We are a mine-development contractor that drives drifts and small tunnels, and we build our own machines. Our crews need a twin-boom rock drilling jumbo that one person can drive and operate. It drills the blast round from one set-up, then the roof-bolt holes, and moves on to the next heading.

Between headings it travels without a cable. Every level has diesel fuel, but none has charging points. It drills on the mine's electricity. The floor is rough, the water corrosive, the air full of grit, and rock falls from the roof. Repairs are done underground with hand tools.

The rig must use our stock of 35 mm hexagon rods, 4 m and 2.4 m long, with T38 and R32 threads and 48 mm bits.

We have plate cutting, bending, welding, machining, painting and assembly shops. Foundries, forges, extruders, moulders, spring makers, and hydraulic and electrical suppliers are within reach.

| Target | Value |
|---|---|
| Rigs a year | 30 |
| Build cost | €400,000 at most |
| Face from one set-up | 6.5 m wide, 5 m high |
| Blast hole depth | 3.2 m |
| Thrust on each bit | 25 kN |
| Drilling direction held while a boom moves | within 2° |
| Roof-bolt holes | 1.7 m deep, under a 5 m roof |
| Narrowest heading | 4 m |
| Travelling height, length | 2.7 m, 13 m at most |
| Swept radius at junctions | 9 m at most |
| Mass | 22 t at most |
| Ramp, speed on the level | 1 in 5, 10 km/h |
| Supply | 690 V, 130 kW of motors, outlets 50 m behind |
| Flushing water | 15 bar |
| Operator's roof | ISO 3449, level II |

---

**A long machine that must turn**

The booms and feeds reach far ahead of the front wheels, so the junction radius settles the chassis. With a 3.3 m wheelbase, a rigid frame and 30° of front steer, the feed noses would sweep about 11.3 m. I hinge the frame midway between the axles and let it bend 42° each way. The axles then run on 1.65/tan 21° = 4.3 m and the noses sweep 7.9 m. Neither axle needs steered hubs.

Two 80/50 cylinders bend the hinge with about 36 kN m. The rear axle rocks 8° each way to keep four wheels on the ground.

A 110 kW diesel drives both axles. In first gear it gives 480 × 2.1² × 0.85 × 23 / 0.565 = 73 kN at the tyres. A 22 t rig on 1 in 5 needs about 49 kN, with 3% rolling resistance.

**Reaching the corners of the face**

The boom roots stand 1.44 m apart and 1.77 m high. Each boom swings 40° each way and lifts from −30° to +45°.

- A fixed boom, 2.56 m between its lift and wrist pins, reaches only 4.8 m high.
- A fixed boom of 3.76 m reaches the corner, but its wrist then lies about 1.3 m further back than when it points ahead. That takes nearly all of the feed's 1.5 m of extension, and leaves little for an uneven face.
- A 2.56 m boom with a 1.2 m telescope reaches the corner too, and makes up most of the lost depth itself. At 5 m height the two rods reach 7.2 m across.

The inner boom is a 200 × 12 mm square tube in S355, sliding in a 260 × 16 mm one. At the mouth it carries about 47 kN m of weight and, with 25 kN of thrust 1.9 m aside, 48 kN m of side load. Over 497 cm³ that is about 190 MPa, against a yield of 355. Fatigue at the welds of its head is still to be worked out. Acetal pads carry it on shims, so wear can be taken up. Fully out they stand 495 mm apart and may drag with 65 kN. The 90/60 cylinder pulls with 74 kN.

**Two cylinders for two movements**

A boom runs to about 2.4 t, with its centre 3.9 m out at worst, so lifting takes 92 kN m. One 110 mm cylinder on its 370 mm lever gives 63 kN m. Two that share the work give 125 kN m. They stand side by side on swivelling yokes: equal strokes lift, opposite strokes swing, with 48 kN m.

The wrist repeats this with two 90/45 cylinders, giving 56 kN m in pitch and 33 kN m in yaw. Drill thrust alone asks up to 25 × 1.22 = 31 kN m in pitch and 25 × 1.07 = 27 kN m in yaw. Weight and the rest of the nose force add to that, so a thrust limiter guards the wrist too.

Sensors and a computer could hold the feed's direction. The cost limit and underground repair rule them out. Instead, oil from each root cylinder's rod side fills the bore of a wrist cylinder. The areas stand at 5,655 to 6,362 mm², or 0.89, so the wrist levers are 0.89 of the root levers. Hand levers work the booms and drills.

**Turning and tilting the feed**

A bought helical actuator rolls the feed through 360° with 10.2 kN m. A parallel feed needs about 8 kN m. A side arm carries the cradle 525 mm off the roll axis. A cylinder tilts the cradle to 90°. Near level it gives 25 kN m, against about 13 kN m with the feed right back.

**A feed that is long for blasting and short for bolting**

A one-piece feed for the 4 m rod would not stand upright under a 5 m roof. I put one beam on another: 5.7 m overall for blasting and 4.2 m closed, hoses included. Drill travel of 2.1 m and 1.5 m of telescope give holes of 3.52 m, because the bit starts 75 mm behind the nose. Closed, with the 2.4 m rod, the feed drills 1.9 m.

A direct cylinder with 2.1 m of stroke would be about 4.5 m long when out, and the upper beam is 3.73 m. So a cylinder with half the stroke moves the drill through ropes at 2:1. At 210 bar its 55 mm bore gives 49.9 / 2 = 25 kN. Two 65 kN ropes share that, a factor of 5.2. The sheaves measure 19 rope diameters.

The extension cylinder presses the nose on the rock with 37 kN, so it stays put under full thrust.

The beams are extruded 6061-T6: 120 a year from two dies, sawn and drilled. Closed cells resist twist. Stainless strips take the wear from replaceable acetal shoes.

**Standing firm**

Four 90 mm jacks push with 134 kN each. The front pair spreads to 2.85 m centres. Each arm crosses the middle when drawn in, so one runs above the other. At full jack force an arm sees 134 × 0.835 = 112 kN m, or 267 MPa in its 160 × 20 mm tube, which yields at 345. It levers up with more than 190 kN, hence the 40 mm plates over both arms.

**Plate, castings and bought units**

At 30 rigs a year the frames, booms and arms are cut and welded S355. This needs no large patterns, and a damaged piece can be cut out. Bearing bores are finished after welding.

Sand casting is kept for shapes that plate makes badly: the crossed barrels of the joints, the swelling cradle cheeks and the flared nose. The cross links and cheeks are drafted for the mould, and the cheeks are a weldable grade. Pivot pins are 42CrMo4, hardened and ground; the main ones run in greased bronze bushes.

Drills, axles, gearbox, diesel, actuators and all 28 cylinders are bought.

**Power, hoses and the operator**

Two 55 kW packs serve one boom each. With an 11 kW water pump and a 7.5 kW compressor, that is 128.5 kW. Reels on the tail hold 70 m of cable and about 60 m of water hose.

Most of a boom's hoses follow its inner side and hang in loops at the telescope and wrist, held by chained rings. At the frame hinge the supply hoses rise in a free loop. A steel shield stands between the operator and the hoses at the desk.

The roof is 8 mm plate on four ribs. It drops 600 mm for travel, leaving 1,050 mm over the seat, and rises to 2,020 mm over the floor. Three stop buttons form one chain.

**Building and servicing**

The front frame gets its axle, jacks, boom support, console and roof. The rear frame gets its power plant, tanks, hood and reels. The frames are pinned together, then each boom is bolted on as a unit and its wrist, arm, cradle and feed follow. Doors and a hatch open to the cabinet, tank and engine. Feed shoes, ropes and the pads at the boom's mouth can be adjusted or changed with hand tools; for the pads at the inner boom's tail, the telescope must be drawn apart on a hoist.

**Check against the brief**

| Target | Verdict |
|---|---|
| 30 a year | Met by process choice: welded plate, few patterns, two beam dies |
| Cost | Not costed: bought units, material and shop hours must be priced against the €400,000 before release; hand levers, hydraulic parallel holding and welded plate serve it |
| Face | Top corners met: 7.2 m wide at 5 m height. Bottom corners open until the angles of the cam valves below are set |
| Blast holes | Met: 3.52 m |
| Thrust | Missed: 25 kN only before friction, and less in far corners and in the wrist's worst poses |
| Direction | Missed in far corners: about 3°; 1.5° over the middle, both estimates; the cylinder seats at root and wrist must move until their triangles match in the ratio of the cylinders' areas, clearances to be worked out |
| Bolt holes | Met: 1.9 m deep, feed 4.2 m long |
| 4 m heading | Met: 3.24 m over feeds, 3.09 m over spread jacks |
| Height, length | Length met: 11.4 m. Height 2.6 m with booms lowered 8°, but the hose loops under the telescopes then hang only about 0.1 m over the floor and must be tied up, in slings still to be added; to be tested |
| Swept radius | Met: 7.9 m |
| Mass | About 20 t estimated; to be weighed |
| Ramp, speed | Pull is enough: 73 kN against 49. Speed not shown: through one 2.1 stage, 2200 rpm gives 9.7 km/h, so the gearbox must be ordered with a top gear of 1.8 or less, which leaves a tenth for slip in the converter and flattening of the tyres, and the speed tested |
| Supply | Met: 690 V, 128.5 kW, about 55 m of usable hose |
| Water | Pump gives 15 bar; loss to the drills to be tested, and the pump must give that much more |
| Roof | To be tested |
| Corrosive water, grit | Not shown: steel is mostly painted or zinc-plated and the boom's mouth has wipers, but the inner boom is only blackened and must be kept greased, and the aluminium beams may corrode under their stainless strips: the beams must be anodised and the strips bedded in sealant, then tested in the mine's water |

The thrust shortfall comes from the cylinders at root and wrist. At 330 bar the root pair holds about 76 kN m when swung far out, or about 24.5 kN at 3.1 m, less what the boom's weight takes. The limiter then cuts the feed, to an estimated 17 kN in the wrist's worst pose and 14 kN in the far corners; the drill needs about 12. Full thrust everywhere needs larger cylinders at both, worked out together to keep the parallel holding, at some cost in mass. Friction needs a 60 mm feed cylinder, and carriages some millimetres higher to clear its barrel: 59.4 / 2 = 29.7 kN, with the ropes at a factor of 4.4. The feed's telescope, which drives the rest of the hole, needs 100 bar instead of 90: 31 kN instead of 28.

There are other limits too:

- A feed tilted upright and run to one end needs about 14 kN m to roll, so the operator rolls first and tilts second.
- A fully lowered boom can meet a spread jack. It could knock the rig off its feet, so a cam valve at each root must stop it short; angles to be worked out, with the bottom corners of the face still in reach.
- With both booms swung into a tight turn, the rig could tip. Load switches at the front wheels stop the booms and warn, and the rig travels with booms ahead and drawn in. A driver can still turn with them out, so boom switches must keep the parking brake on until both are stowed, and shut off their levers once it is released.
- Both noses at full force push back with 74 kN, or 0.38 of the weight. Grip on wet rock is to be tested.

**Before these booms go underground**

None of these changes is drawn yet, and all of them hold up the release.

design.py (build123d, millimetres) builds the pieces and their assembly, and ends with product, the parts list, where each made piece names the folder of its shop programs. Its other words: bodies: what moves as one, the first standing still; joins: how the copies of a body hold; joints: a tree, each at 0 in the pose drawn; stops: copies that meet at the end of a range; loops: pins that close a linkage; couples: gears, screws, belts and cables; cables: drawn only; order: each copy with the way it comes from, and how far; show: about six seconds of the product at work; yearly: how many are made in a year; spec: the ratings, loads, sizes and flows of such a product; drives: what moves each axis; tools: tool points with their payload. Part 1 of 9:

FILE: design.py
"""Twin-boom face drilling jumbo: articulated carrier, two tripod booms, two telescopic feeds."""

import functools
import itertools
import math
from collections import defaultdict, namedtuple
from contextlib import contextmanager

from build123d import *


Ram = namedtuple("Ram", "bore rod tube closed stroke pin base_w eye_w")  # hydraulic cylinder; closed: pin to pin
Pin = namedtuple("Pin", "d grip")
Tube = namedtuple("Tube", "w wall r length")  # square hollow section, EN 10210
Bow = namedtuple("Bow", "length out d bend")  # a rod bent to a U
Pose = namedtuple("Pose", "side swing lift out pitch yaw")  # pitch and yaw of the feed against the carrier

# ---- fits and fasteners
CLEAR = {4: 4.5, 6: 6.6, 8: 9, 10: 11, 12: 13.5, 16: 17.5, 20: 22}  # ISO 273, medium
HEX_HEAD = {4: (7, 2.8), 6: (10, 4), 8: (13, 5.3), 10: (16, 6.4), 12: (18, 7.5), 16: (24, 10), 20: (30, 12.5)}  # ISO 4017, class 10.9, set with thread locker: across flats, height
CIRCLIP = {30: (28.6, 1.6, 1.5, 39), 40: (37.5, 1.85, 1.75, 50), 50: (47, 2.15, 2, 61), 70: (67, 2.65, 2.5, 84)}  # DIN 471: groove, its width, ring, outside
PIN_PLAY = 0.2  # off the pin: greased pivots between welded lugs
PIN_HEAD_T, PIN_HEAD_OVER, PIN_TIP, PIN_FLOAT = 8, 12, 8, 0.5
PIN_FLAT, KEEPER_L, KEEPER_W = 26, 40, 12  # a welded bar lies against the flat of a pivot pin's head
GREASE_WAY_D, GREASE_OUT_D, NIPPLE_SEAT = 8.5, 5, (10, 14)  # along a pivot pin, out at the middle of its bush, and the nipple's thread and depth
RELIEF_W, RELIEF_DEEP = 3, 0.5  # pivot pins are induction hardened and ground; the wheel runs out under the head
TUBE_SPARE, PIN_SHIM = 3, (30, 42)  # a hollow section may be 1% over its width; shim rings take up the rest of its pin
SEAT_PLAY = 0.01  # h6, under the standing ring of a bearing
PRESS = 0.09  # on the diameter of pressed bushes
WELD_PLAY = 0.3  # a cut hole round a tube that is welded in
LEAD = 1  # lead-in chamfer
BAR, HOLDING_BAR = 210, 350  # positioning pressure, and the setting of the counterbalance valves
LIMIT_BAR = 330  # at this load in a root cylinder or the roll actuator, the thrust limiter holds back nose force and feed

# ---- boom axes
ROOT_X, ROOT_Y, ROOT_Z = 720, -390, 1770  # swing pin
CROSS = 120  # between the crossed pins of every universal joint
BOOM_L, BOOM_STROKE = 2560, 1200  # lift pin to wrist pitch pin, drawn in
SWING, LIFT, TILT, ROLL = 40, (-30, 45), (-3, 90), 180
POSES = {"left": Pose(-1, 5.5, 31, 840, 2.5, 2), "right": Pose(1, 8, 7.5, 50, 2.2, 0.6)}

# ---- universal joints
MAIN_D, FORK, LUG_T, LUG_R = 60, 190, 40, 75
LUG_REACH = 80  # pin to the plate that carries it
MAIN_GRIP = FORK + 2 * LUG_T
CAP_D, CAP_T, CAP_PCD = 118, 12, 92
BUSH_D, BUSH_L, BUSH_FLANGE_D, BUSH_FLANGE_T = 75, 45, 98, 4.5
LINK_D, LINK_L, LINK_CORE, LINK_ROOM, LINK_WEB, LINK_GATE, LINK_FILLET, DRAFT = 130, 180, 66, 80, 104, 62, 5, 2
YOKE_D, YOKE_W, YOKE_H, YOKE_SLOT, YOKE_THROAT, YOKE_CORNER = 50, 130, 88, 60, 62, 12
YOKE_BUSH_D = 60
EAR_GAP, EAR_T, EAR_R = 90, 20, 52
BALL_D, BALL_NECK, BALL_EYE_W = 75, 58, 35  # spherical plain bearing for a 50 pin
YOKE_PIN, CRADLE_PIN = Pin(YOKE_D, 130), Pin(YOKE_D, 220)
NIPPLE_WELL_D, NIPPLE_WELLS = 28, {YOKE_PIN: 0, CRADLE_PIN: 24}  # near the rock face the nipple is sunk in the pin

# ---- boom root
BOOM_PLATE = [(-260, -540, 30), (260, -540, 30), (260, 120, 20), (170, 200, 20), (-170, 200, 20), (-260, 120, 20)]
BOOM_PLATE_T = 40
BOOM_PLATE_BOLTS = [(s * v, w) for s in (-1, 1) for v, w in ((135, 165), (222, -5), (222, -105), (222, -205), (222, -505), (135, -505))]
ROOT_YOKE_V, ROOT_YOKE_W = 190, -370
ROOT_RAM = Ram(110, 70, 130, 1030, 660, YOKE_D, BALL_EYE_W, YOKE_SLOT - 2)
ROOT_BASE = (1330, 155, -260)  # ball end under the outer boom

# ---- telescope
OUTER, INNER = Tube(260, 16, 32, 2020), Tube(200, 12, 25, 2000)
HEEL_U, HEEL_W, HEEL_T = 160, 290, 25
OUTER_U = HEEL_U + HEEL_T
MOUTH_U = OUTER_U + OUTER.length
COLLAR_W, COLLAR_T, COLLAR_R, WIPER_T = 296, 20, 30, 10
WIPER_SCREWS = [(-80, 137), (80, 137)]
SCRAPER_T, SCRAPER_BITE = 5, 0.3
SADDLE_L, SADDLE_W, SADDLE_T = 380, 470, 25
SADDLE_RIB, SADDLE_RIB_PITCH = [(0, 0), (100, 0), (100, 15), (15, 190), (0, 190)], 280
PAD_L, PAD_W, PAD_T, PAD_SCREW_U, PAD_SCREW_V = 190, 146, 12, 470, 40
PAD_FRAME_L, PAD_FRAME_W, PAD_STOP, PAD_STOP_T = 495, 184, 15, 10  # steel takes each pad's drag: a frame at the mouth, two bars at the tail
SHIM_T = 1.5
PAD_BOSS_D, PAD_BOSS_T = 62, 8
TAIL_PAD_L, TAIL_PAD_U, PEG_D, PEG_L, PEG_PITCH = 140, 95, 16, 22, 50
# Fully out, the pads lie 495 apart and drag with 65 kN at the worst; the rod side pulls with 74. The full bore is relieved at 83 kN, a third of the buckling load.
BOOM_RAM, BOOM_PUSH_BAR = Ram(90, 60, 102, 2010, BOOM_STROKE, 30, 225, 173), 130
BOOM_RAM_U = 260
BOOM_ROD_U, PIN_WAY_D = BOOM_RAM_U + BOOM_RAM.closed - BOOM_L, 46  # the rod's pin drops in through the horn
OUTER_PIN, INNER_PIN = Pin(30, OUTER.w + TUBE_SPARE), Pin(30, INNER.w + TUBE_SPARE)

# ---- boom head and wrist, from the pitch pin
HEAD_U, HEAD_T = -215, 40
INNER_U = HEAD_U - HEAD_T - INNER.length
HORN_L, HORN_W, HORN_FOOT, HORN_TIP, HORN_TOP, HORN_T, HORN_BEND = 935, 340, -45, 60, 175, 12, 30
HEAD_PLATE = [(-178, -185, 15), (178, -185, 15), (178, HORN_TOP, 45), (-178, HORN_TOP, 45)]  # flush with the horn, which is bevel-welded to it: the rods pass low over its edge
HORN_U = HEAD_U - HEAD_T - HORN_L
HORN_TAPER_L = 700
HORN_CUT = [(0, HORN_FOOT), (0, HORN_TIP), (HORN_TAPER_L, HORN_FOOT)]
HORN_SEAT_L, HORN_SEAT_W, HORN_SEAT_T, HORN_SEAT_BACK = 460, 360, 25, 120
WRIST_BASE = (-1070, 100, 310)  # ball end on the horn; the barrels clear the horn with the boom fully lifted and swung
HORN_EAR_REACH = WRIST_BASE[2] - HORN_TOP - HORN_SEAT_T
HOOK = [(-105, -HORN_EAR_REACH), (60, -HORN_EAR_REACH), (50, 20), (50, 70, 20), (150, 95, 8), (140, 130, 8), (-20, 105, 80), (-115, 25, 40)]
# Parallel holding: the rod side of each root cylinder (5,655 mm2) fills the bore of a wrist cylinder (6,362 mm2),
# so both levers of the wrist are 0.89 of the root's. The feed keeps its heading within 1.5 degrees over the middle of the face, and about 3 in its corners.
WRIST_YOKE_V, WRIST_YOKE_W = 168, 330
WRIST_RAM = Ram(90, 45, 105, 815, 575, YOKE_D, BALL_EYE_W, YOKE_SLOT - 2)
WRIST_HOLDING_BAR, WRIST_LIMIT_BAR = 280, 260  # its counterbalance valves, and the load at which the thrust limiter holds back
ROD_GUARD_L, ROD_GUARD_W, ROD_GUARD_H, ROD_GUARD_TOP, ROD_GUARD_T = 560, 136, 50, 80, 4
ROD_GUARD_U, ROD_GUARD_SCREWS, ROD_GUARD_LAP = -60, (50, 32), 39  # its screws, from the rod's pin
WRIST_VALVE_U = 140
WRIST_PLATE_HALF = [(170, -150, 25), (170, 170, 60), (230, 255, 25), (230, 410, 15)]
WRIST_PLATE_T = 50
ROLL_W = 150  # roll axis over the wrist pins
ROLLER_D, ROLLER_L, ROLLER_FLANGE_D, ROLLER_FLANGE_T, ROLLER_PCD, ROLLER_BOLTS = 203, 745, 290, 30, 250, 12
ROLLER_SHAFT_D, ROLLER_VALVE = 130, (420, 60, 90)
ROLLER_GUARD_L, ROLLER_GUARD_T, ROLLER_GUARD_U, ROLLER_GUARD_PITCH = 600, 5, 355, 340
ROLLER_GUARD, ROLLER_GUARD_GAP = [(-130, -125), (-130, -62), (-62, 0)], 3  # half its section; its end plates clear the housing
KEY_W, KEY_H, KEY_L, KEY_DEPTH = 32, 18, 160, 11  # DIN 6885

# ---- arm
HUB_D, HUB_L, HUB_FLAT, HUB_CAP_T, HUB_PCD, HUB_NOSE_D, HUB_NOSE_L = 250, 175, 90, 20, 98, 42, 45
ARM_U = ROLLER_L + 2 + HUB_L / 2  # from the actuator's flange
NECK = [(165, 0), (165, 25), (125, 110), (125, 185)]  # diameter, how far along
ARM_FLANGE_D, ARM_FLANGE_T = 172, 20
ARM_D, ARM_WALL, ARM_L, ARM_END_T = 150, 20, 385, 10
FEED_V = 525  # the feed's middle plane beside the roll axis
TILT_U, TILT_W = -35, 205  # tilt pin from the arm's axis
LEVER_R, TILT_EAR_U = 100, 185
NOSE_GAP = 50  # between the bosses of the cradle
TILT_RAM = Ram(90, 45, 105, 730, 450, YOKE_D, NOSE_GAP - 2, EAR_GAP - 2)

# ---- cradle, from the tilt pin
CRADLE_W, CHEEK_T, CHEEK_EDGE, CRADLE_TOP = 180, 18, 9, 230
CHEEK_V = CRADLE_W / 2 - CHEEK_T  # inner face of each cast cheek
CHEEK_HEEL = [(-410, CRADLE_TOP, 12), (-410, 62, 30), (-74, 56, 45), (-74, -72, 70), (150, -84, 60), (240, -20, 30), (200, 170, 30), (70, 178, 120), (-10, CRADLE_TOP, 40)]
CHEEK_HEAD = [(715, CRADLE_TOP, 30), (650, 170, 20), (700, 50, 20), (825, 35, 60), (900, -66, 70), (1022, -56, 72), (1030, 62, 90), (1112, 115, 70), (1118, CRADLE_TOP, 12)]
CHEEK_ARCH = [(20, -50, 176, 10), (120, -90, 196, 20), (220, -74, 202, 41), (320, -38, 202, 53), (420, -8, 202, 56), (520, 12, 202, 56),
              (620, 23, 200, 56), (720, 24, 186, 53), (820, 2, 146, 45), (920, -42, 66, 32)]  # along, underside, top, depth
CHEEK_CROWN, CHEEK_WALL, CHEEK_RIM, CHEEK_FULL = 50, 12, 28, 0.7  # its flat; its edges' radius by its depth
CHEEK_ROOM = [(170, -5), (170, 60), (770, 60), (810, -5)]  # cored out from inside
CHEEK_RIB, CHEEK_RIB_U, CHEEK_RIB_T = (140, CRADLE_TOP - 2), 738, 18
CHEEK_GATE_US, CHEEK_GATE_W, CHEEK_GATE_H, CHEEK_FILLET = (-120, 850), 90, 8, 5  # its gates are milled off under the seats
TILT_NOSE, SHIFT_NOSE = (940, 10), (1045, 170)
Boss = namedtuple("Boss", "outer_d inner_d edge root")  # root: where it stands on the web outside, if it does
TILT_BOSS, SHIFT_BOSS = Boss(132, 118, 16, None), Boss(76, 88, 10, CHEEK_T)
SLEEVE_D = 110
SOFFIT_R, SOFFIT_T, SOFFIT_ARC, SOFFIT_CROWN = 1340, 12, 23, (700, 42)  # the rolled belly between the cheeks
SEAT_L, SEAT_US, SEAT_HOLDER_U = 400, (-210, 920), -40
TRAY_U, TRAY_V, TRAY_W, TRAY_SLOPE = 660, 285, -20, 50  # the shelf's middle; it leans back
TRAY_L, TRAY_WIDE, TRAY_T, TRAY_LIP, TRAY_TONGUE = 410, 170, 8, 48, 95
UNION_PITCH, UNION_AF, TRAY_HOLE_D = 72, 46, 37  # ISO 8434-1, 25 S: room for a spanner on each nut
TRAY_HOLES = [(k * UNION_PITCH - 15, s * UNION_PITCH / 2 - 18) for k in (2, 1, 0, -1, -2) for s in (-1, 1)]
CRADLE_VALVE, CRADLE_VALVE_AT, CRADLE_VALVE_PITCH = (70, 100, 40), (350, 100), 76

# ---- feed, from the tilt pin
BEAM_H, BEAD, BEAD_V, WEB_V, BEAM_WALL = 120, 16, 80, 58, 10
CELL_H, CELL_WALL, SHEAVE_WAY = 48, 7, 42  # two closed cells take the twist, and the pull sheave dips between them
LOWER_H, LOWER_CELL_H, LOWER_MOUTH = 150, 72, 80  # the lower beam bears the overhung drill: deeper, with thick lips
STRIP_W, STRIP_T = 20, 2
END_SCREWS, LOWER_END_SCREWS = ([(s * 62, w) for s in (-1, 1) for w in (BEAD, high - BEAD)] for high in (BEAM_H, LOWER_H))
FLOOR_SCREW_V, FLOOR_SCREW_U = 56, 40
HOLDER_L, HOLDER_H, HOLDER_T, HOLDER_V, HOLDER_SCREW_V, HOLDER_PITCH = 300, 50, 35, 85, 107, 110
SHOE_L, SHOE_H, SHOE_T, SHOE_SUNK, SHOE_VEE = 260, 36, 20, 10, 8.3
KNOCK_OUT_D = 14  # a drift pushes the worn shoe out of its holder
SLIDE_W, SLIDE_T = 240, 15
SLIDE_GAP = HOLDER_H / 2 - BEAD
LOWER_U, LOWER_L, LOWER_W = -1540, 3555, CRADLE_TOP + SLIDE_T + SLIDE_GAP
UPPER_U, UPPER_L, UPPER_W = -3410, 3730, LOWER_W + LOWER_H + SLIDE_GAP + SLIDE_T
DECK_W = UPPER_W + BEAM_H + SLIDE_GAP  # underside of the carriages
SLIDER_US = (-1200, 120)
WEB_HOLE_H, WEB_HOLE_US = 90, range(1650, LOWER_U + LOWER_L, 150)  # the row of holes along the lower beam
SHIFT_RAM, SHIFT_AHEAD = Ram(80, 50, 92, 1725, 1500, 30, 50, NOSE_GAP - 2), 800
SHIFT_U = SHIFT_NOSE[0] - SHIFT_RAM.closed - SHIFT_AHEAD
SHIFT_BAR, SHIFT_HOLDING_BAR = 120, 160  # its rod side pulls the nose on the rock with 37 kN, and holds it with 49
NEST_RAM, NEST_REACH = Ram(63, 50, 75, 1725, 1500, 30, 36, 36), 43
NEST_BAR, NEST_HOLDING_BAR = 90, 150  # its full bore feeds the upper beam with 28 kN, and holds it with 47
NEST_BASE_U, NEST_W = LOWER_U + NEST_REACH, UPPER_W - SLIDE_T - NEST_REACH
NEST_U = NEST_BASE_U + NEST_RAM.closed
NEST_GAP, NEST_EAR_T = NEST_RAM.eye_w + 2, 10
NEST_PIN = Pin(NEST_RAM.pin, NEST_GAP + 2 * NEST_EAR_T)
CLEVIS_L, CLEVIS_W, CLEVIS_GAP, CLEVIS_T, CLEVIS_R = 120, 150, 52, 12, 30
CLEVIS_U, CLEVIS_DROP = SHIFT_U + 25, LOWER_W - SHIFT_NOSE[1]
CLEVIS_PIN, NOSE_PIN = Pin(30, CLEVIS_GAP + 2 * CLEVIS_T), Pin(30, 210)
END_T, NOSE_PLATE_T = 25, 40
RISER, RISER_T, RISER_L, DRILL_AXIS = 80, 60, 200, 80
ROD_W = DECK_W + SLIDE_T + RISER + DRILL_AXIS
GUIDE_R, GUIDE_H, GUIDE_T, GUIDE_BUSH_D, GUIDE_BORE, GUIDE_SCREW_V = 62, 72, 50, 70, 43, 42
GUIDE_BUSH, GUIDE_FLANGE_D = Pin(GUIDE_BUSH_D, GUIDE_T), 88
SHELF_L, SHELF_W, SHELF_T, GUIDE_BACK = 100, 160, 15, 65
SHELF_TOP = ROD_W - GUIDE_H
NOSE_HALF = [(84, -6, 10), (84, 36, 10), (66, LOWER_H / 2, 10), (84, LOWER_H - 36, 10), (84, 160, 30), (70, 200, 30)]
MIDDLE_HALF = [*NOSE_HALF[:2], (66, BEAM_H / 2, 10), (84, BEAM_H - 36, 10), (84, 125, 15), (102, 145, 15), (102, 190, 10), (70, 205, 10)]
NOSE_PAD_D, NOSE_PAD_L, NOSE_PAD_W, PAD_SEAT_D, PAD_SEAT_T = 200, 75, 500, 180, 25
NOSE_COVER_W, NOSE_COVER_H, NOSE_COVER_L, NOSE_COVER_T = 96, 48, 145, 4
RAIL, RAIL_U = Bow(900, 110, 20, 45), 1010
RAIL_FOOT_L, RAIL_FOOT_W, RAIL_FOOT_T, RAIL_FOOT_HOLES = 110, 36, 8, (30, 75)
DRILL_STROKE, FEED_THRUST = 2100, 25_000
FEED_RAM = Ram(55, 35, 64, 2385, DRILL_STROKE // 2, 16, 0, 0)  # its barrel moves, with the pull sheave on its axis
FEED_RAM_W, FEED_GLAND_U, FEED_BORE_U, FEED_PORT_V = 95, 50, 330, 31  # over and along the upper beam's tail
ROPE_D, ROPE_R, GROOVE_R, GROOVE_FLANK, GROOVE_V = 8, 76, 4.3, 15, 10  # sheaves of 19 rope diameters; two ropes pull, one draws back
SHEAVE_D, SHEAVE_T, SHEAVE_BEARING = 166, 37, (40, 68, 38)
SHEAVE_PIN, SHEAVE_BOX_L, SHEAVE_SCREW_PITCH = Pin(40, 59), 280, 230
SHEAVE_U, ROPE_W = UPPER_U + FEED_RAM.closed, UPPER_W + FEED_RAM_W + ROPE_R
BUTTON_D, BUTTON_L, ADJUSTER_OUT, ADJUSTERS = 16, 25, 30, [(-GROOVE_V, FEED_RAM_W - ROPE_R), (GROOVE_V, 50)]  # the ropes' ends
ADJUSTER_L, TENSIONER_D, TENSIONER_L, TENSIONER_FLANGE = 112, 36, 110, 5  # each adjuster takes up 70 mm; disc springs keep the return rope taut while the pull ropes stretch
SHEAVE_GUARD_R, SHEAVE_GUARD_T, SHEAVE_GUARD_H, SHEAVE_GUARD_ARC = SHEAVE_D / 2 + 5, 3, 55, 170  # 2 mm off the return sheave's rim
ROPE_KEEPER_VS, ROPE_KEEPER_H, ROPE_KEEPER_T, ROPE_KEEPER_SCREWS = (-58, 95), 65, 10, [(-42, 48), (42, 48)]
DRUM_U, DRUM_D, DRUM_CORE, DRUM_H, DRUM_RIM, DRUM_HUB = -3235, 270, 220, 180, 15, 3
DRUM_PIN, DRUM_FOOT_D, BEARING_SHOULDER, DRUM_SCREWS = Pin(40, SHEAVE_BEARING[2] + DRUM_HUB + DRUM_H), 78, 52, (200, 60)
DRUM_FOOT_H = ROPE_W + GROOVE_V - SHEAVE_BEARING[2] / 2 - DECK_W - SLIDE_T
CARRIAGE_U, CARRIAGE_L, CARRIAGE_HOLDER_U, RISER_PITCH, DRILL_BOLT_V = -2575, 700, 195, 280, 78
TAKE_UP = 3  # the carriage's holders move in as their shoes wear
DRILL_NOSE_U, SHANK_D, SHANK_L = 420, 38, 180  # T38 shank
FLUSH_U, FLUSH_D = 335, 9.5  # where the water enters the shank
COUPLING_D, COUPLING_L, THREAD_L = 55, 190, 100  # shank and rod meet end to end in the middle of the sleeve
ROD_AF, ROD_L, BIT_D, BIT_L, BIT_THREAD = 35, 4000, 48, 110, 32  # hexagon rod, T38 to R32
BIT_DEEP, BIT_THREAD_L = 55, 65  # the rod strikes the floor of the bit
BRACKET_U, BRACKET_L, BRACKET_T, BRACKET_BEND = SLIDER_US[0], 260, 8, 20
BRACKET = [(88, BRACKET_T), (270, BRACKET_T), (270, 410)]
FEED_HOSE_V, FEED_HOSE_W = 200, DECK_W + SLIDE_T + DRUM_FOOT_H + DRUM_PIN.grip - DRUM_H / 2
BRACKET_WEB_W, BRACKET_WEB_H, BRACKET_WEB_T, BRACKET_SLOT, BRACKET_SCREWS = 110, 220, 20, (44, 180), (-70, 0, 70)
HOSE_LOOP = Bow(200, 138, 12, 30)

# ---- hoses of a boom
Hose = namedtuple("Hose", "d packed on_drum")  # outside diameter, place in the bundle, height on the drum
DRILL_HOSES = {"percussion": Hose(30, (-16, -10), -58), "return": Hose(30, (16, -10), -27), "rotation left": Hose(22, (-23, 16), 1),
               "rotation right": Hose(22, (23, 16), 24), "flushing water": Hose(22, (0, 24), 47), "oil mist": Hose(12, (0, -30), 66)}
LINE_D, LINE_PCD, WRAP_D, THIN_WRAP_D = 18, 98, 132, 60  # the cylinders' hoses lie in a ring round the drill's
RING_D, RING_W, RING_T, RING_FOOT = 140, 30, 6, 90
CLAMP_US, CLAMP_V, CLAMP_ARM_W, CLAMP_ARM_T = (620, 1540), 320, 70, 15
CLAMP_REACH = CLAMP_V - OUTER.w / 2
EYE_D, EYE_R, EYE_REACH, EYE_T = 66, 43, 50, 10
CHAIN_WIRE, CHAIN_PITCH, CHAIN_W = 6, 42, 25
CHAIN_LINKS, HUB_CHAIN, CHAIN_LEAN = {"Short": 3, "Middle": 9, "Long": 13}, {"left": "Long", "right": "Middle"}, 5
SHOULDER_D, SHOULDER_L, HEAD_CHAIN_W = 10, 25, -150  # ISO 7379
HANGER_W, HANGER_DROP, HANGER_FOOT, HANGER_PLATE_T = 90, 75, 50, 6
LOOP_SAG = {"left": 815, "right": 1120}  # under the telescope
ARCH_W, ARCH_SAG = 510, 0  # 3 m of hose from tray to bracket: 0.3 m to spare with the feed drawn right back
ARM_LOOP = {"left": [(480, 130, -760), (450, 260, -520), (200, 235, -170)], "right": [(150, 250, -720), (-20, 330, -520), (100, 250, -150)]}
WRAP_PITCH, WRAP_EDGE_D, FERRULE_D, FERRULE_L = 60, 10, 26, 150
FEED_LOOP = {"left": [(480, -470, -1230), (585, -245, -1415), (500, 90, -1175), (450, 220, -710)],
             "right": [(330, -380, -990), (350, -125, -1155), (400, 140, -1020), (435, 270, -695)]}  # from the tilt pin

# ---- wheels and axles; the front axle lies at y = 0, and the rig looks toward -y
Foot = namedtuple("Foot", "x y across along d")  # where a unit stands, and its four screws
TYRE_D, TYRE_W, TRACK, WHEELBASE, TREAD_BLOCKS = 1130, 320, 1700, 3300, 20
AXLE_Z = TYRE_D / 2
RIM_D, RIM_FLANGE_D, RIM_W, RIM_DISC_T, WHEEL_PILOT, WHEEL_PCD, WHEEL_STUDS = 508, 600, 240, 14, 281, 335, 10  # ISO 4107
STUD_D, STUD_PITCH, STUD_L, STUD_HOLE, WHEEL_NUT_H = 22, 1.5, 48, 26, 27  # ISO 4107
HUB_X, AXLE_D, AXLE_PAD_X, AXLE_PAD_Z, AXLE_PAD_T = 680, 170, 395, 110, 30
AXLE_BOLTS = (80, 236)
SENSOR_X, SENSOR_Y, SENSOR_PITCH, SENSOR_T = 508, 97, 50, 18  # wheel load switches, outboard of the front axle's pads
PINION_Y, FLANGE_D, FLANGE_T, FLANGE_PCD = 300, 140, 12, 116  # cardan flanges
DRIVE_D, KNEE, AXLE_RATIO, GEAR_RATIO, ENGINE_TORQUE, ENGINE_RPM = 60, 130, 23, 2.1, 480, 2200  # two stages in first gear
TRUNNION_D, TRUNNION_Y, TRUNNION_BUSH_D, THRUST_T, HANGER_T, ROCK = 150, 205, 165, 5, 50, 8
HANGER_R, HANGER_H, HANGER_BOLTS = 118, 320, [(x, z) for x in (-80, 80) for z in (200, 280)]
MEMBER_Z, TIE_X, TIE_T, TIE_ARCH_Z = 715, 130, 20, 790  # two ties beside the hangers box both cross members to the bed, and take traction and braking
ROCK_STOP_Z, ROCK_STOP_L = AXLE_Z + 170, 100  # a tooth on each side plate meets a pad on the axle

# ---- front frame
RAIL_X, FRAME_T = 495, 25  # inner face of the side plates
FRAME_TOP, TOP_T, TOP_W, TOP_Y = 1000, 20, 1160, (-420, 440)
FLOOR_Z, FLOOR_T, FLOOR_W, FRONT_END = 880, 20, 1880, 1250
JACK_X, JACK_Y, JACK_ARM, JACK_REACH = 1425, -860, Tube(160, 20, 30, 1300), 480
CROSS_BEAM_L, CROSS_BEAM_Z, CROSS_WEB_T, CROSS_ROOM = 1180, 410, 20, JACK_ARM.w + 3
CROSS_FLOOR_T, CROSS_DECK_T = 20, 40  # a spread arm levers up against the plate over it with as much as 215 kN
CROSS_DECK_Z = CROSS_BEAM_Z + CROSS_FLOOR_T + CROSS_ROOM
CROSS_BEAM_H = CROSS_FLOOR_T + 2 * (CROSS_ROOM + CROSS_DECK_T)
TENON_L = 260  # the middle deck's tenons come through the back, and are bevel-welded from outside and ground flush
TENON_XS = [k * (CROSS_BEAM_L - TENON_L) / 2 for k in (-1, 0, 1)]
CROSS_FRONT, CROSS_BACK = (JACK_Y + s * (CROSS_ROOM / 2 + CROSS_WEB_T) for s in (-1, 1))
FRONT_SIDE = [(CROSS_BACK, 440), (CROSS_BACK, 800), (TOP_Y[0], FRAME_TOP), (TOP_Y[1], FRAME_TOP), (470, FLOOR_Z), (FRONT_END, FLOOR_Z),
              (FRONT_END, 420), (420, 420, 60), (220, 660, 60), (-220, 660, 60), (-420, 440, 60)]
AXLE_SEAT_L, AXLE_SEAT_W, AXLE_WEB_Y, AXLE_WEB_T = 400, 190, 175, 20
AXLE_WEB = [(160, 790, 60), (RAIL_X - AXLE_SEAT_W, AXLE_Z + AXLE_PAD_Z + FRAME_T), (RAIL_X, AXLE_Z + AXLE_PAD_Z + FRAME_T), (RAIL_X, FRAME_TOP), (RAIL_X - 35, FRAME_TOP), (RAIL_X - 35, 850, 70)]  # a low bridge under the open bay
SUPPORT_BOLTS = [(s * x, y) for s in (-1, 1) for x, y in ((400, -350), (540, -350), (400, -160), (540, 240), (540, 380), (400, 380))]
MUDGUARD, MUDGUARD_W, MUDGUARD_T = [(-745, 815), (-470, 1165), (400, 1165), (600, 900)], 375, 5
MUDGUARD_STAYS, STAY_T = [(0, 80), (0, 360), (1, 120), (1, 750)], 15  # each stay: which flat, and how far along it
STEP_Y, STEP_L, STEP_W, STEP_H, STEP_T = 735, 240, 200, 400, 8
OUTRIGGER, OUTRIGGER_YS = [(0, 0), (410, 0), (410, -50), (0, -330)], (930, 1090)
HINGE_Y, HINGE_ZS, HINGE_R, HINGE_FOOT, TONGUE_T, STEER = 1650, (495, 1015), 95, 210, 60, 42
SHAFT_Z = sum(HINGE_ZS) / 2
CENTRE_CROSS = 200  # the centre shaft's crosses lie this far before and behind the hinge, so each takes half the steering angle
CENTRE_YS = [HINGE_Y + s * (CENTRE_CROSS + KNEE) for s in (-1, 1)]
SLIP, SLIP_D, MIDSHIP_CROSS_Y = (-35, 5), 48, 1130
MIDSHIP_W, MIDSHIP_T, MIDSHIP_L, MIDSHIP_BOLTS, MIDSHIP_HOLE = 180, 16, 52, 140, 150  # flange bearings on both bulkheads
TRUNK_CLAMPS = [(372, FRONT_END + FRAME_T + CLAMP_REACH, 1100), (370, 2100, HINGE_ZS[1] + FRAME_T / 2 + CLAMP_REACH)]  # hold the hoses each side of the hinge
TRUNK_IN, TRUNK_DOWN, TRUNK_UP = (337, 1015, 215, 170), (255, 1110, 350, 250), (270, 310, 160, 160)  # the hoses' way under the station: middle and size of each opening
HINGE_RIB_X, HINGE_RIB_L, DIAPHRAGM_L = 130, 150, 250
STEER_RAM, STEER_BASE_Y, STEER_ROD = Ram(80, 50, 95, 870, 445, YOKE_D, EAR_GAP - 2, EAR_GAP - 2), 650, (300, 1750)
LAMP_X, LAMP_Z, GUARD_W, GUARD_H, GUARD_OUT, GUARD_T, GUARD_SLOTS = 450, 700, 200, 215, 160, 4, 5

# ---- jacks
SPREAD_RAM, SPREAD_BASE_X = Ram(50, 30, 60, 1300, JACK_REACH, 30, CROSS_ROOM - 2, JACK_ARM.w - 2 * JACK_ARM.wall - 2), 545
ARM_PIN, SPREAD_HOSE_X = Pin(30, JACK_ARM.w + TUBE_SPARE), 430
JACK_RAM, JACK_LIFT, JACK_TOP = Ram(90, 80, 115, 650, 450, 16, 0, 0), 310, 1060  # drawn in, the cap clears the root cylinders of a boom that is fully lowered ahead
JACK_WEB, JACK_POST_W, JACK_POST_DEEP, JACK_POST_T, JACK_POST_Z, JACK_PLATE_T, JACK_PLATE_R, JACK_SCREW_PITCH = 120, 200, 110, 12, 430, 20, 78, 64
FOOT_D, FOOT_H, FOOT_RIM = 195, 95, 18
JACK_VALVE_Z, JACK_EYE_Z, JACK_HOSE_Z = 880, 950, 1020
JACK_PAD_W, JACK_PAD_L, JACK_PAD_Y, JACK_PIPE_D = 44, 100, 74, 14  # the holding valve sits on a pad that is welded on the barrel, with a pipe to each end
JACK_VALVE_T, JACK_VALVE_PITCH, JACK_PORT_PITCH, JACK_PORT_D = 40, 76, 30, 6
REAR_JACK_Y = 4100

# ---- boom support
SUPPORT_Z, SUPPORT_T, SUPPORT_WEB_T = FRAME_TOP + TOP_T, 40, 25
SUPPORT_Y, SUPPORT_FLOOR = ROOT_Y + LUG_REACH + BOOM_PLATE_T, SUPPORT_Z + SUPPORT_T
SUPPORT_FACE = [(520, SUPPORT_FLOOR), (560, 1200, 40), (990, 1215, 30), (990, 1880, 30), (890, 1975, 20), (550, 1975, 20), (440, 1880, 30), (440, 1240, 60)]
SUPPORT_WEB = [(0, SUPPORT_FLOOR), (640, SUPPORT_FLOOR), (640, 1200), (430, 1820), (0, 1820)]
SUPPORT_BOX_Z, SUPPORT_BOX_L, SUPPORT_WEB_X, SUPPORT_SIDE_X, SUPPORT_LID_T = (1300, 1800), 420, 445, 965, 12
NOSE, NOSE_T, NOSE_CHORD = [(268, 0), (228, 60, 200), (205, 176, 35), (100, 183)], 8, 120  # radius and height of its flare; from its axis to the support's face
BULKHEAD_Y, BULKHEAD_W, BULKHEAD_TOP, BULKHEAD_T = -100, 370, 2015, 12
BULKHEAD_HOLES = [(x, z) for z in (1900, 1970) for x in (18, 54, 90)]  # for each boom
BULKHEAD_FOOT, BULKHEAD_BLOCK_T = 1712, 60
BULKHEAD_BLOCK = [(112, BULKHEAD_TOP, 8), (112, 1950, 10), (130, 1930, 10), (130, 1800, 10), (112, 1785, 10), (112, BULKHEAD_FOOT, 8), (185, BULKHEAD_FOOT, 10), (200, 1732, 10),
                  (230, 1732, 10), (230, 1772, 10), (185, 1782, 15), (185, BULKHEAD_TOP, 25)]  # stands each side of the unions, and guards them
COMB_Z, COMB_W, COMB_H, COMB_L, COMB_BAR_T, COMB_SCREW_X, COMB_ROWS = 1550, 186, 26, 66, 10, 30, (18, 48)  # the clamp at the foot of the hose curtain
COMB_HOLES = [(x, y) for y in COMB_ROWS for x in (15, 45, 75)]
VALVE_SHELF_Z, VALVE_SHELF_L = 1808, 280
DRILL_VALVES, BOOM_VALVES, JACK_VALVES = Foot(315, 50, 200, 230, 10), Foot(170, 500, 290, 110, 8), Foot(385, -535, 44, 170, 8)
BAY_BRACKET_Z, BAY_BRACKET_T, JACK_BANK = 835, 12, (70, 130, 95)  # a valve bank stands at each side of the open bay
SUPPLY_FITTING, RETURN_FITTING, JACK_FITTING = (40, 85), (85, 85), (50, 50)  # out from the bank, and along the hose
BANK_PORT_X, BANK_PORT_ZS, BANK_PORT_Y = JACK_VALVES.x - JACK_BANK[0] / 2, (BAY_BRACKET_Z + 40, BAY_BRACKET_Z + 72), 30
PORT_D, PORT_L, PORT_PITCH = 16, 12, 1.5  # ISO 6149 ports
TRAM_VALVES, LIMITER = Foot(0, 250, 250, 150, 10), Foot(105, 60, 90, 110, 8)
TRAM_BLOCK, LIMITER_BLOCK, ACCUMULATOR_D, ACCUMULATOR_H = (210, 120, 130), (60, 80, 58), 170, 250

# ---- operator's station and roof
CONSOLE_W, CONSOLE_Y, CONSOLE_L, CONSOLE_TOP, CONSOLE_T, DESK_T, DESK_YS = 660, 490, 130, 1800, 3, 10, (420, 650)
CONSOLE_FOOT, SEAT, STEERING, PEDALS = Foot(0, 555, 740, 80, 10), Foot(0, 1120, 540, 170, 10), Foot(0, 750, 110, 110, 8), Foot(0, 570, 400, 80, 8)
SEAT_BOX_W, SEAT_BOX_L, SEAT_BOX_TOP, CUSHION_Z = 940, 260, 1135, 1270  # the hoses pass under the seat
COLUMN, COLUMN_TILT, COLUMN_CAP = Tube(120, 5, 10, 555), 30, (150, 170)
BUTTON_Y, GAUGE_XS, PANEL_HOLE = 615, (-285, -235, 235, 285), 22.3  # IEC 60947-5-1
BUTTON_XS = {"Stability button": [-180], "Key switch": [-130], "Reset button": [-70], "Motor buttons": [70, 120, 170]}  # for each power pack, and for compressor and booster
BANK_H, BANK_SCREWS, PILOT_LEVERS = 100, [(s * 105, -30) for s in (-1, 1)], [(x, -30) for x in (-60, 0, 60)]
SHIELD_W, SHIELD_T = 860, 2  # ISO 3457: sheet steel between the operator and the hoses on the desk
SHIELD = [(170, 2010), (350, 2010), (440, CONSOLE_TOP + BANK_H), (578, CONSOLE_TOP + BANK_H), (578, CONSOLE_TOP + 2)]
POST_X, POST_Y, SLEEVE, POST, POST_FOOT_W, POST_FOOT_T, POST_BOLTS = 770, 1010, Tube(240, 8, 20, 1130), Tube(220, 6, 15, 1205), 330, 20, 285
ROOF_RAM, ROOF_RAM_Z = Ram(50, 30, 60, 1305, 600, 30, 222, 206), 955  # fully down, the roof's ribs stay 1,050 over the cushion
SLEEVE_PIN, POST_PIN = Pin(30, SLEEVE.w + TUBE_SPARE), Pin(30, POST.w + TUBE_SPARE)
HANDLE, HANDLE_Z = Bow(520, 75, 20, 40), 1620
SLEEVE_PAD, SLEEVE_PAD_T, SLEEVE_PAD_Z = (110, 80), 10, 1950
ROOF_Z, ROOF_T, ROOF_W, ROOF_FRONT, ROOF_CORNER, ROOF_BACK, ROOF_BACK_W = 3000, 8, 1790, -230, 1580, 1860, 1200
FASCIA_T, FASCIA_H, ROOF_RIB = 10, 150, Tube(80, 5, 10, 1720)
ROOF_SIDE = [(ROOF_FRONT + 20, 0), (ROOF_FRONT + 20, -120), (40, -120, 100), (300, -75, 100), (ROOF_CORNER, -75, 20), (ROOF_CORNER, 0)]
ROOF_RIB_YS, POST_CAP_L, POST_CAP_W, POST_CAP_T = (300, 860, 1160, 1540), 400, 250, 15
ROOF_LAMP_Z, ROOF_LAMP_XS, REAR_LAMP_X = 2896, (345, 690), 200
DESK_LAMP_Y, DESK_LAMP_DROP, LAMP_TAB_W = 560, 120, 135
LAMP_BIG, LAMP_SMALL = (130, 95), (92, 50)  # across, deep

# ---- rear frame
REAR_Y, TAIL_Y, BED_Z, BED_T, BED_Y, BODY_X = 2030, 5760, 1130, 25, 2450, 1010
LOCK_X, LOCK_Z, LOCK_REACH, LOCK_W, LOCK_T = 470, 575, 60, 64, 20  # frame lock, ISO 10570: the bar is stowed across the rear bulkhead, and swings forward to the front one
LOCK_ROOM = 3  # the painted bar goes into its welded forks by hand
LOCK_L, LOCK_PIN, LOCK_TIP = REAR_Y - FRONT_END - FRAME_T - 2 * LOCK_REACH, Pin(25, LOCK_T + LOCK_ROOM + 2 * CLEVIS_T), 20
LOCK_KNOB_D, LOCK_KNOB_H, DETENT_D, DETENT_PROUD = 44, 30, 8, 0.8
REAR_SIDE_T, BELLY_T = 40, 20
REAR_RAIL_X = RAIL_X + FRAME_T - REAR_SIDE_T
REAR_SIDE = [(REAR_Y + FRAME_T, 400), (REAR_Y + FRAME_T, BED_Z), (TAIL_Y, BED_Z), (TAIL_Y, 740), (4100, 430), (3700, 430, 60), (3540, 800, 80),
             *[(WHEELBASE + p[0], *p[1:]) for p in ((ROCK_STOP_L, 800, 30), (ROCK_STOP_L / 2, ROCK_STOP_Z), (-ROCK_STOP_L / 2, ROCK_STOP_Z), (-ROCK_STOP_L, 800, 30))],
             (3060, 800, 80), (2900, 400, 60)]
BAY_Z, BAY_END, FENDER_Z, HOOD_END, FENDER_T, SKIRT_T, SHELF_Z = 1015, 2550, 1285, 4070, 10, 8, 440
FENDER_W = BODY_X - SKIRT_T - RAIL_X - FRAME_T
FENDER_X = RAIL_X + FRAME_T + FENDER_W / 2
LEAD_WAY_X, LEAD_WAY_PITCH = RAIL_X + FRAME_T + 28, 176
TAIL_ZS, TAIL_T = (720, 1510), 12
SKIRT = [(REAR_Y, SHELF_Z), (REAR_Y, BAY_Z), (BAY_END, BAY_Z), (BAY_END, FENDER_Z), (4830, FENDER_Z), (4830, 930), (TAIL_Y - 70, 930, 20), (TAIL_Y - 70, TAIL_ZS[1], 20),
         (TAIL_Y + 20, TAIL_ZS[1], 20), (TAIL_Y + 20, TAIL_ZS[0], 20), (4010, 410, 30), (3790, 1185, 60), (2690, 1185, 60), (2490, SHELF_Z, 20)]
SIDE_STOP, STOP_WELL_D, STOP_WELL_W, STOP_WELL_DEEP = (5220, 790), 110, 140, 45
TAIL_STOP = (-620, TAIL_ZS[1] - 120)
FILLER_V, FILLER_SLOPE, FILLER_WINDOW = -100, 30, (935, 140, 110)  # its neck leans out to a window in the right skirt
GEARBOX_NOTCH = (480, 2860)
CRANK_Z, GEARBOX_YS = 1420, (2480, 2800)
BELL_D, BELL_PILOT, BELL_PILOT_L, BELL_T, BELL_PCD, BELL_BOLTS = 451, 409.6, 5, 12, 428.6, 12  # SAE J617 no. 3: engine and gearbox are one block, on matched mounts
MOUNT_D, MOUNT_H = 60, 20
GEARBOX, ENGINE, RADIATOR, POWER_PACK = Foot(0, 2640, 640, 160, 16), Foot(0, 3400, 760, 560, 16), Foot(0, 3960, 820, 70, 12), Foot(250, 4690, 356, 1030, 16)
MOTOR_FLANGE_D, MOTOR_FEET = 450, 311  # IEC 60072: flange FF400 and feet of frame 225M
BAY_UNIT, SMALL_UNIT, BIG_UNIT, LOW_UNIT = (Foot(FENDER_X, y, across, along, 10) for y, across, along in ((2290, 330, 400), (2715, 340, 180), (3370, 340, 1010), (2260, 400, 400)))
BOX_W, BOX_L, BOX_H, BOX_T, BOX_BASE_T = 400, 960, 660, 6, 6  # cabinet and oil tank
OIL_TANK, TANK_L, BAFFLE_H, BAFFLE_NOTCH = Foot(FENDER_X, 3440, 340, 1150, 10), 1100, 400, 25  # 268 L; a weir parts the return from the suctions
TANK_LID_Y, TANK_LID_W, TANK_LID_L, TANK_RIM_W, TANK_RIM_T, TANK_GASKET_T, TANK_SQUEEZE = 40, 300, 540, 30, 12, 3, 0.5  # cleaning lid over both rooms, from the tank's middle
FILTER_Y, FILTER_D, FILTER_L, FILTER_FLANGE_D, FILTER_FLANGE_T, FILTER_PCD, FILTER_HEAD_H = -100, 140, 520, 200, 8, 178, 65
DRAIN_Y, DRAIN_D, DRAIN_WAY_D = 490, 26, 70
CABINET_W, COVER_L, COVER_H, COVER_W, COVER_T, RIM_WIDE, RIM_T = 280, 940, 616, 346, 3, 18, 10
GASKET_W, GASKET_T = 12, 14  # foam, squeezed to the rim's height
SUCTION_D, SUCTION_YS, PORT_Z, TRAM_PORT_Y = 76, (3800, 3640), 1355, 3510
EXHAUST_D, EXHAUST_DOWN, EXHAUST_WAY, MEMBER_WAY_X = 80, (265, 3400), (210, 1030), 330
EXHAUST_PAST_JACK_X = 80  # the pipe swings in between the rear jacks, away from their hoses
FUEL_W, FUEL_L, FUEL_H = 440, 350, 380
LOW_ROW = 195
GEAR_ON_PANEL = {"Main breaker": [(-340, 440)], "Motor starter": [(-60, 440), (260, 440)], "Control supply": [(-320, LOW_ROW)], "Auxiliary starter": [(-80, LOW_ROW)]}
PANEL_SCREW_PITCH = 220
GROMMET_D, SMALL_GROMMET_D = 64, 40  # their holes
GLAND_D, GLAND_AF, GLAND_L, GLAND_THREAD, GLANDS, MAINS_D, MOTOR_CABLE_D = 50, 57, 38, 14, 3, 34, 28  # in the first three entries
PANEL_ENTRIES = [(-340, 615), (-60, 615), (260, 615), (395, LOW_ROW)]
SMALL_GLAND_D, SMALL_GLAND_AF, SMALL_GLAND_U, AUX_CABLE_D = 25, 30, -195, 16
SMALL_GLANDS = {"booster": 75, "compressor": 125, "battery minus": 175, "battery plus": 225, "earth": 275}  # one for each lead
CLEAT_L, CLEAT_H, CLEAT_SCREW = 24, 26, 22
CLEATS = {"compressor": [(-495, 3000, 90), (-495, 2720, 90)], "booster": [(-300, 2910, 0), (300, 2910, 0), (480, 2720, -90)]}  # on the bed: place, heading
PANEL_EARTH, COVER_EARTH, BED_EARTH, FRONT_EARTH, EARTH_H = (-240, 600), (-240, 520), (-460, 2900), (-480, 980), 20
BOARD_AT, BOARD_L, BOARD_W, BOARD_T, SPACER_H = (220, LOW_ROW), 160, 100, 1.6, 12
BOARD_HOLES = [(x, y) for x in (-74, 0, 74) for y in (-44, 44)]
BOARD_TERMINALS = {"supply": (-56, -42), "starters": (-37, -42), "engine": (18, -42), "jack valves": (56, -42),
                   "reset": (-56, 42), "side stop": (-18, 42), "console stop": (18, 42), "tail stop": (56, 42), "oil guard": (-18, -42)}
HOOD_TOP, HOOD_T, HOOD_LIP, STRAP_W, STRAP_T = 2067, 3, 40, 40, 10
LID_L, LID_SCREW_PITCH = (HOOD_END - REAR_Y) / 2, 800
HOOD_SCREW_YS = (2640, 4020)
HOOD_BOW, HOOD_BOW_YS = Tube(40, 4, 8, 2 * (BODY_X - HOOD_T - STRAP_W)), (2065, 2390, 2720, 3050, 3165, 3875)  # under the lids, their joint and both edges of the hatch
DOOR_Y, DOOR_Z, DOOR_L, DOOR_H, DOOR_LAP, LATCH_Y, LATCH_W, LATCH_H = BIG_UNIT.y, 1655, 960, 660, 15, 300, 260, 180

LATCH_CUT = (LATCH_W - 19.5, LATCH_H - 19.5)  # takes the latch after painting
DOOR_RIB_Y, DOOR_RIB_L, DOOR_SCREWS = 115, 300, (150, 370)
KNUCKLE, SPINDLE_Y, CAM_L = 7, 10, 188  # hinge pin off the door's edge and over the hood; latch spindle in its pan
HATCH_AT = (370, 3520)  # a third door, over the diesel and the return filter
SIDE_GRILLE = (2490, 1895, 76, 34, 8, 7)  # middle, pitches, counts
FRONT_GRILLE = (740, 1765, 50, 42, 9, 6)
BACK_GRILLE, TAIL_GRILLE = (0, 1630, 180, 110, 4, 6), (0, 4775, 215, 62, 4, 20)  # 0.77 m2 of outlet: the diesel's 2.6 m3/s leave at 3.4 m/s
RADIATOR_W, RADIATOR_H, RADIATOR_T, DUCT_GAP = 740, 820, 120, 2  # a duct leads its air through the hood's back
FAN_X, FAN_Z, FAN_D, FAN_L, FAN_W, FAN_T, FAN_SCREW_PITCH = 250, 1335, 290, 60, 316, 4, 270  # fresh air for the pump motors while the diesel stands
GRILLE_WEB, SIDE_VENT = 12, (2440, 1660, 760, 40)
WALL_T, WALL_TOP, WALL_KNEE = 20, 1860, 5450
TAIL_STRAP_YS = (4100, 5350)
REEL_Y, REEL_Z, REEL_D, REEL_TUBE, REEL_CORE, REEL_X, REEL_W, REEL_T, REEL_SPOKES = 4830, 1610, 1320, 32, 720, 680, 312, 8, 8
REEL_SHAFT_D, REEL_PCD, REEL_DRIVE_PCD, SPOKE_FROM, REEL_SHELL_T, COIL_D = 160, 110, 260, 320, 3, 1120
REEL_DISC_D, REEL_COVER_PCD, REEL_POST_D, REEL_HANDLE, REEL_HANDLE_PITCH = REEL_CORE + 30, 700, 20, Bow(120, 40, 10, 15), 360
REEL_GAP, HAND_HOLE_D, HAND_HOLE_PCD = 35, 170, 430  # degrees of the barrel that are open for the inner end
REELED_D, LEAD_IN_R, LEAD_IN_Z, CLEAT_ANGLE = 50, 190, 36, 100  # cable and water hose curl in to the hub through a cleat
FAIRLEAD_X, FAIRLEAD_Z, FAIRLEAD_W, FAIRLEAD_T, FAIRLEAD_PITCH, FAIRLEAD_ROLLER = REEL_X + REEL_W / 2, TAIL_ZS[1] - 30, 320, 12, 220, 120
FAIRLEAD_SCREWS = [(s * FAIRLEAD_X + k * FAIRLEAD_PITCH / 2, FAIRLEAD_Z) for s in (-1, 1) for k in (-1, 0, 1)]


# ---- materials and finishes
S355, S235, ALLOY = "structural steel S355", "mild steel S235", "alloy steel 42CrMo4"
BRONZE, ACETAL, ALUMINIUM, STAINLESS = "phosphor bronze", "acetal (POM)", "aluminium 6061-T6", "stainless steel 304"
RED, GREY, YELLOW, DARK, BLACK, WHITE = (f"{c} paint" for c in ("#c8202f", "#6f767b", "#d98a26", "#3b3d41", "#1b1c1e", "#dcdcd6"))
ZINC, RUBBER = "zinc steel", "black rubber"

X, Y, Z = Vector(1, 0, 0), Vector(0, 1, 0), Vector(0, 0, 1)
SIDES = (-1, 1)
ON = (Align.CENTER, Align.CENTER, Align.MIN)
PIECES = {}


def title(make):
    return make.__name__[5:].replace("_", " ").capitalize()


def made(material, finish):
    """Lists a piece that the shop makes."""
    def listed(make):
        PIECES[title(make)] = {"folder": make.__name__[5:], "material": material, "finish": finish}
        return functools.cache(make)
    return listed


def bought(name, finish, kg=None, material="steel", **more):
    """Lists a piece that is sold as such."""
    def listed(make):
        PIECES[title(make)] = {"bought": name, "material": material, "finish": finish, **({"grams": round(kg * 1000)} if kg else {}), **more}
        return functools.cache(make)
    return listed


def thread(d, start, way, length, male=False, pitch=None):
    coarse = {4: 0.7, 6: 1, 8: 1.25, 10: 1.5, 12: 1.75, 16: 2, 20: 2.5}
    return {"male": male, "d": d, "pitch": pitch or coarse[d], "from": list(start), "to": list(Vector(start) + way * length)}


def ring(pcd, count, start=0):
    return [(pcd / 2 * math.cos(a), pcd / 2 * math.sin(a)) for a in (math.radians(start + k * 360 / count) for k in range(count))]


def corners(along, across, x=0, y=0):
    return [(x + a * along / 2, y + b * across / 2) for a in SIDES for b in SIDES]


def mirrored(half):
    return half + [(-p[0], *p[1:]) for p in half[::-1]]


def outline(points, mode=Mode.ADD):
    """Sketch feature: a polygon; a third number rounds that corner."""
    with BuildSketch() as shape:
        turning = sum(a[0] * b[1] - a[1] * b[0] for a, b in zip(points, points[1:] + points[:1]))
        Polygon(*[p[:2] for p in (points if turning > 0 else points[::-1])], align=None)
        for x, y, r in (p for p in points if len(p) == 3):
            fillet(shape.vertices().sort_by_distance((x, y, 0))[0], r)
    return add(shape.sketch, mode=mode)


def holes(points, d):
    """Sketch feature: round holes."""
    with Locations(*points):
        Circle(d / 2, mode=Mode.SUBTRACT)


def lug(r, reach, left, right):
    """Sketch feature: an eye of radius r at the origin, with tangents down to a foot from left to right at y = -reach."""
    def touch(x, way):
        a = math.atan2(-reach, x) + way * math.acos(r / math.hypot(x, reach))
        return r * math.cos(a), r * math.sin(a)
    with BuildSketch() as shape:
        with BuildLine():
            Polyline(touch(left, -1), (left, -reach), (right, -reach), touch(right, 1))
            ThreePointArc(touch(right, 1), (0, r), touch(left, -1))
        make_face()
    return add(shape.sketch)


def link_outline(r, far, far_r):
    """Sketch feature: two eyes, at the origin and at far, joined by their tangents."""
    span, heading = math.hypot(*far), math.atan2(far[1], far[0])
    spread = math.acos((r - far_r) / span)
    near = [(r * math.cos(heading + a), r * math.sin(heading + a)) for a in (spread, math.pi, -spread)]
    away = [(far[0] + far_r * math.cos(heading + a), far[1] + far_r * math.sin(heading + a)) for a in (-spread, 0, spread)]
    with BuildSketch() as shape:
        with BuildLine():
            ThreePointArc(*near)
            Line(near[2], away[0])
            ThreePointArc(*away)
            Line(away[2], near[0])
        make_face()
    return add(shape.sketch)


def folded(line, t, r):
    """Sketch feature: the section of a bent sheet that lies to the left of line, with inside radius r."""
    ways = [(Vector(b) - Vector(a)).normalized() for a, b in zip(line, line[1:])]
    near, far = [], []
    for p, a, b in zip(line, ways[:1] + ways, ways + ways[-1:]):
        q = Vector(p) + (Z.cross(a) + Z.cross(b)) * (t / (1 + a.dot(b)))
        turn = a.cross(b).Z
        radii = [(), ()] if abs(turn) < 1e-9 else [(r + t,), (r,)] if turn > 0 else [(r,), (r + t,)]
        near.append((*p, *radii[0]))
        far.append((q.X, q.Y, *radii[1]))
    return outline(near + far[::-1])


def half_section(steps):
    """Sketch feature: the half section of a round piece, from (diameter, height) corners."""
    return outline([(d / 2, z) for d, z in steps])


def hollow_section(tube):
    RectangleRounded(tube.w, tube.w, tube.r)
    RectangleRounded(tube.w - 2 * tube.wall, tube.w - 2 * tube.wall, tube.r - tube.wall, mode=Mode.SUBTRACT)


def boss(start, way, d, length, mode=Mode.ADD):
    """Part feature: a round boss from start along way."""
    with Locations(Plane(Vector(start), z_dir=way)):
        Cylinder(d / 2, length, align=ON, mode=mode)


def bore(start, way, d, length):
    boss(start, way, d, length, Mode.SUBTRACT)


def block(low, high, r=0, mode=Mode.ADD):
    """Part feature: a block between two corners, its edges rounded by r."""
    solid = Solid.make_box(*(Vector(high) - Vector(low)), Plane(Vector(low)))
    add(solid.fillet(r, solid.edges()) if r else solid, mode=mode)


def bow(length, out, d, bend):
    """A rod bent to a U; its ends stand on y = 0."""
    with BuildPart() as rod:
        with BuildLine():
            FilletPolyline((-length / 2, 0), (-length / 2, out), (length / 2, out), (length / 2, 0), radius=bend)
        with BuildSketch(Plane((-length / 2, 0, 0), z_dir=Y)):
            Circle(d / 2)
        sweep()
    return rod.part


# ================================================================ standard parts


@functools.cache
def make_screw(d, length):
    flats, high = HEX_HEAD[d]
    with BuildPart() as screw:
        with BuildSketch():
            RegularPolygon(flats / 2, 6, major_radius=False)
        extrude(amount=high)
        boss((0, 0, 0), -Z, d, length)
    return screw.part


@functools.cache
def make_circlip(d):
    groove, _, t, outside = CIRCLIP[d]
    with BuildPart() as clip:
        with BuildSketch():
            Circle(outside / 2)
            Circle(groove / 2, mode=Mode.SUBTRACT)
            Rectangle(d / 8, outside, align=(Align.CENTER, Align.MAX), mode=Mode.SUBTRACT)
        extrude(amount=t)
    return clip.part


@bought("shim rings DIN 988 30 x 42, stacked to suit", ZINC)
def make_pin_shim():
    with BuildPart() as shim:
        with BuildSketch():
            Circle(PIN_SHIM[1] / 2)
            holes([(0, 0)], PIN_SHIM[0])
        extrude(amount=TUBE_SPARE)
    return shim.part


def ram_name(ram, more="", bar=HOLDING_BAR):
    return f"hydraulic cylinder {ram.bore}/{ram.rod} x {ram.stroke}, with counterbalance valves set to {bar} bar{more}"


def ram_room(ram):
    """Where the tube begins, where the piston lies when closed, its length, and where the gland ends."""
    neck = ram.pin + (20 if ram.base_w == BALL_EYE_W else 12)
    return neck, neck + 15, 30, ram.closed - 2 * ram.pin - 5


def ram_valve(u, front):
    """A cylinder's valve block, and the pipe to its rod side."""
    with BuildPart() as valve:
        block((u, -30, -14), (u + 100, 30, 14), 3)
        boss((u + 95, 0, 2), X, 14, front - u - 170)
        block((front - 85, -14, -14), (front - 55, 14, 14), 3)
    return valve.part


def ram_barrel(ram, ball=False, valve=None, valve_u=200):
    """Base pin along y at the origin, rod toward +x; the valve block lies toward valve."""
    neck, floor, piston, front = ram_room(ram)
    with BuildPart() as barrel:
        boss((neck, 0, 0), X, ram.tube, front - neck)
        chamfer(barrel.edges().filter_by(GeomType.CIRCLE), 4)
        boss((0, -ram.base_w / 2, 0), Y, 2 * ram.pin + 10 * ball, ram.base_w)
        block((0, -BALL_EYE_W / 2, -0.7 * ram.pin), (neck + 1, BALL_EYE_W / 2, 0.7 * ram.pin))
        bore((floor, 0, 0), X, ram.bore, piston + ram.stroke)
        bore((floor, 0, 0), X, ram.rod + 0.1, front)
        if ball:
            Sphere(BALL_D / 2, rotation=(90, 0, 0), mode=Mode.SUBTRACT)
        else:
            bore((0, -ram.base_w / 2, 0), Y, ram.pin, ram.base_w)
        if valve:
            add(Plane(valve * (ram.tube / 2 + 8), x_dir=X, z_dir=valve) * ram_valve(valve_u, front))
    return barrel.part


def ram_rod(ram):
    """Rod pin along y at the origin, piston toward -x."""
    _, floor, piston, _ = ram_room(ram)
    with BuildPart() as rod:
        boss((floor - ram.closed, 0, 0), X, ram.bore - 0.1, piston)
        boss((floor - ram.closed, 0, 0), X, ram.rod, ram.closed - floor - 2 * ram.pin)
        boss((-2 * ram.pin, 0, 0), X, min(ram.rod, ram.eye_w - 2), 1.6 * ram.pin)
        boss((0, -ram.eye_w / 2, 0), Y, 2 * ram.pin, ram.eye_w)
        bore((0, -ram.eye_w / 2, 0), Y, ram.pin, ram.eye_w)
    return rod.part


def pin_steps(pin, play=PIN_PLAY):
    """From the shoulder at 0 to the tip, with the DIN 471 groove."""
    d, groove, wide = pin.d - play, *CIRCLIP[pin.d][:2]
    seat, tip = pin.grip + PIN_FLOAT, pin.grip + PIN_TIP
    return [(d, 0), (d, seat), (groove, seat), (groove, seat + wide), (d, seat + wide), (d, tip - LEAD), (d - 2 * LEAD, tip), (0, tip)]


def headed_pin(pin, play=PIN_PLAY):
    head = pin.d + PIN_HEAD_OVER
    with BuildPart() as part:
        with BuildSketch(Plane.XZ):
            half_section([(0, -PIN_HEAD_T), (head - 2 * LEAD, -PIN_HEAD_T), (head, LEAD - PIN_HEAD_T), (head, 0), *pin_steps(pin, play)])
        revolve(axis=Axis.Z)
    return part.part


def grease_ways(pin):
    """Along a pin from its head: where each hole starts, its diameter and its depth."""
    well = NIPPLE_WELLS[pin]
    floor = well - PIN_HEAD_T
    return [(-PIN_HEAD_T, NIPPLE_WELL_D, well)] * bool(well) + [(floor, GREASE_WAY_D, pin.grip / 2 + GREASE_OUT_D - floor), (floor, *NIPPLE_SEAT)]


def relief(d):
    """The groove under the head of a ground pin."""
    with BuildPart(mode=Mode.PRIVATE) as groove:
        with BuildSketch():
            Circle(d / 2)
            holes([(0, 0)], d - 2 * RELIEF_DEEP)
        extrude(amount=RELIEF_W)
    return groove.part


def ground_pin(pin):
    with BuildPart() as part:
        add(headed_pin(pin))
        add(relief(pin.d), mode=Mode.SUBTRACT)
    return part.part
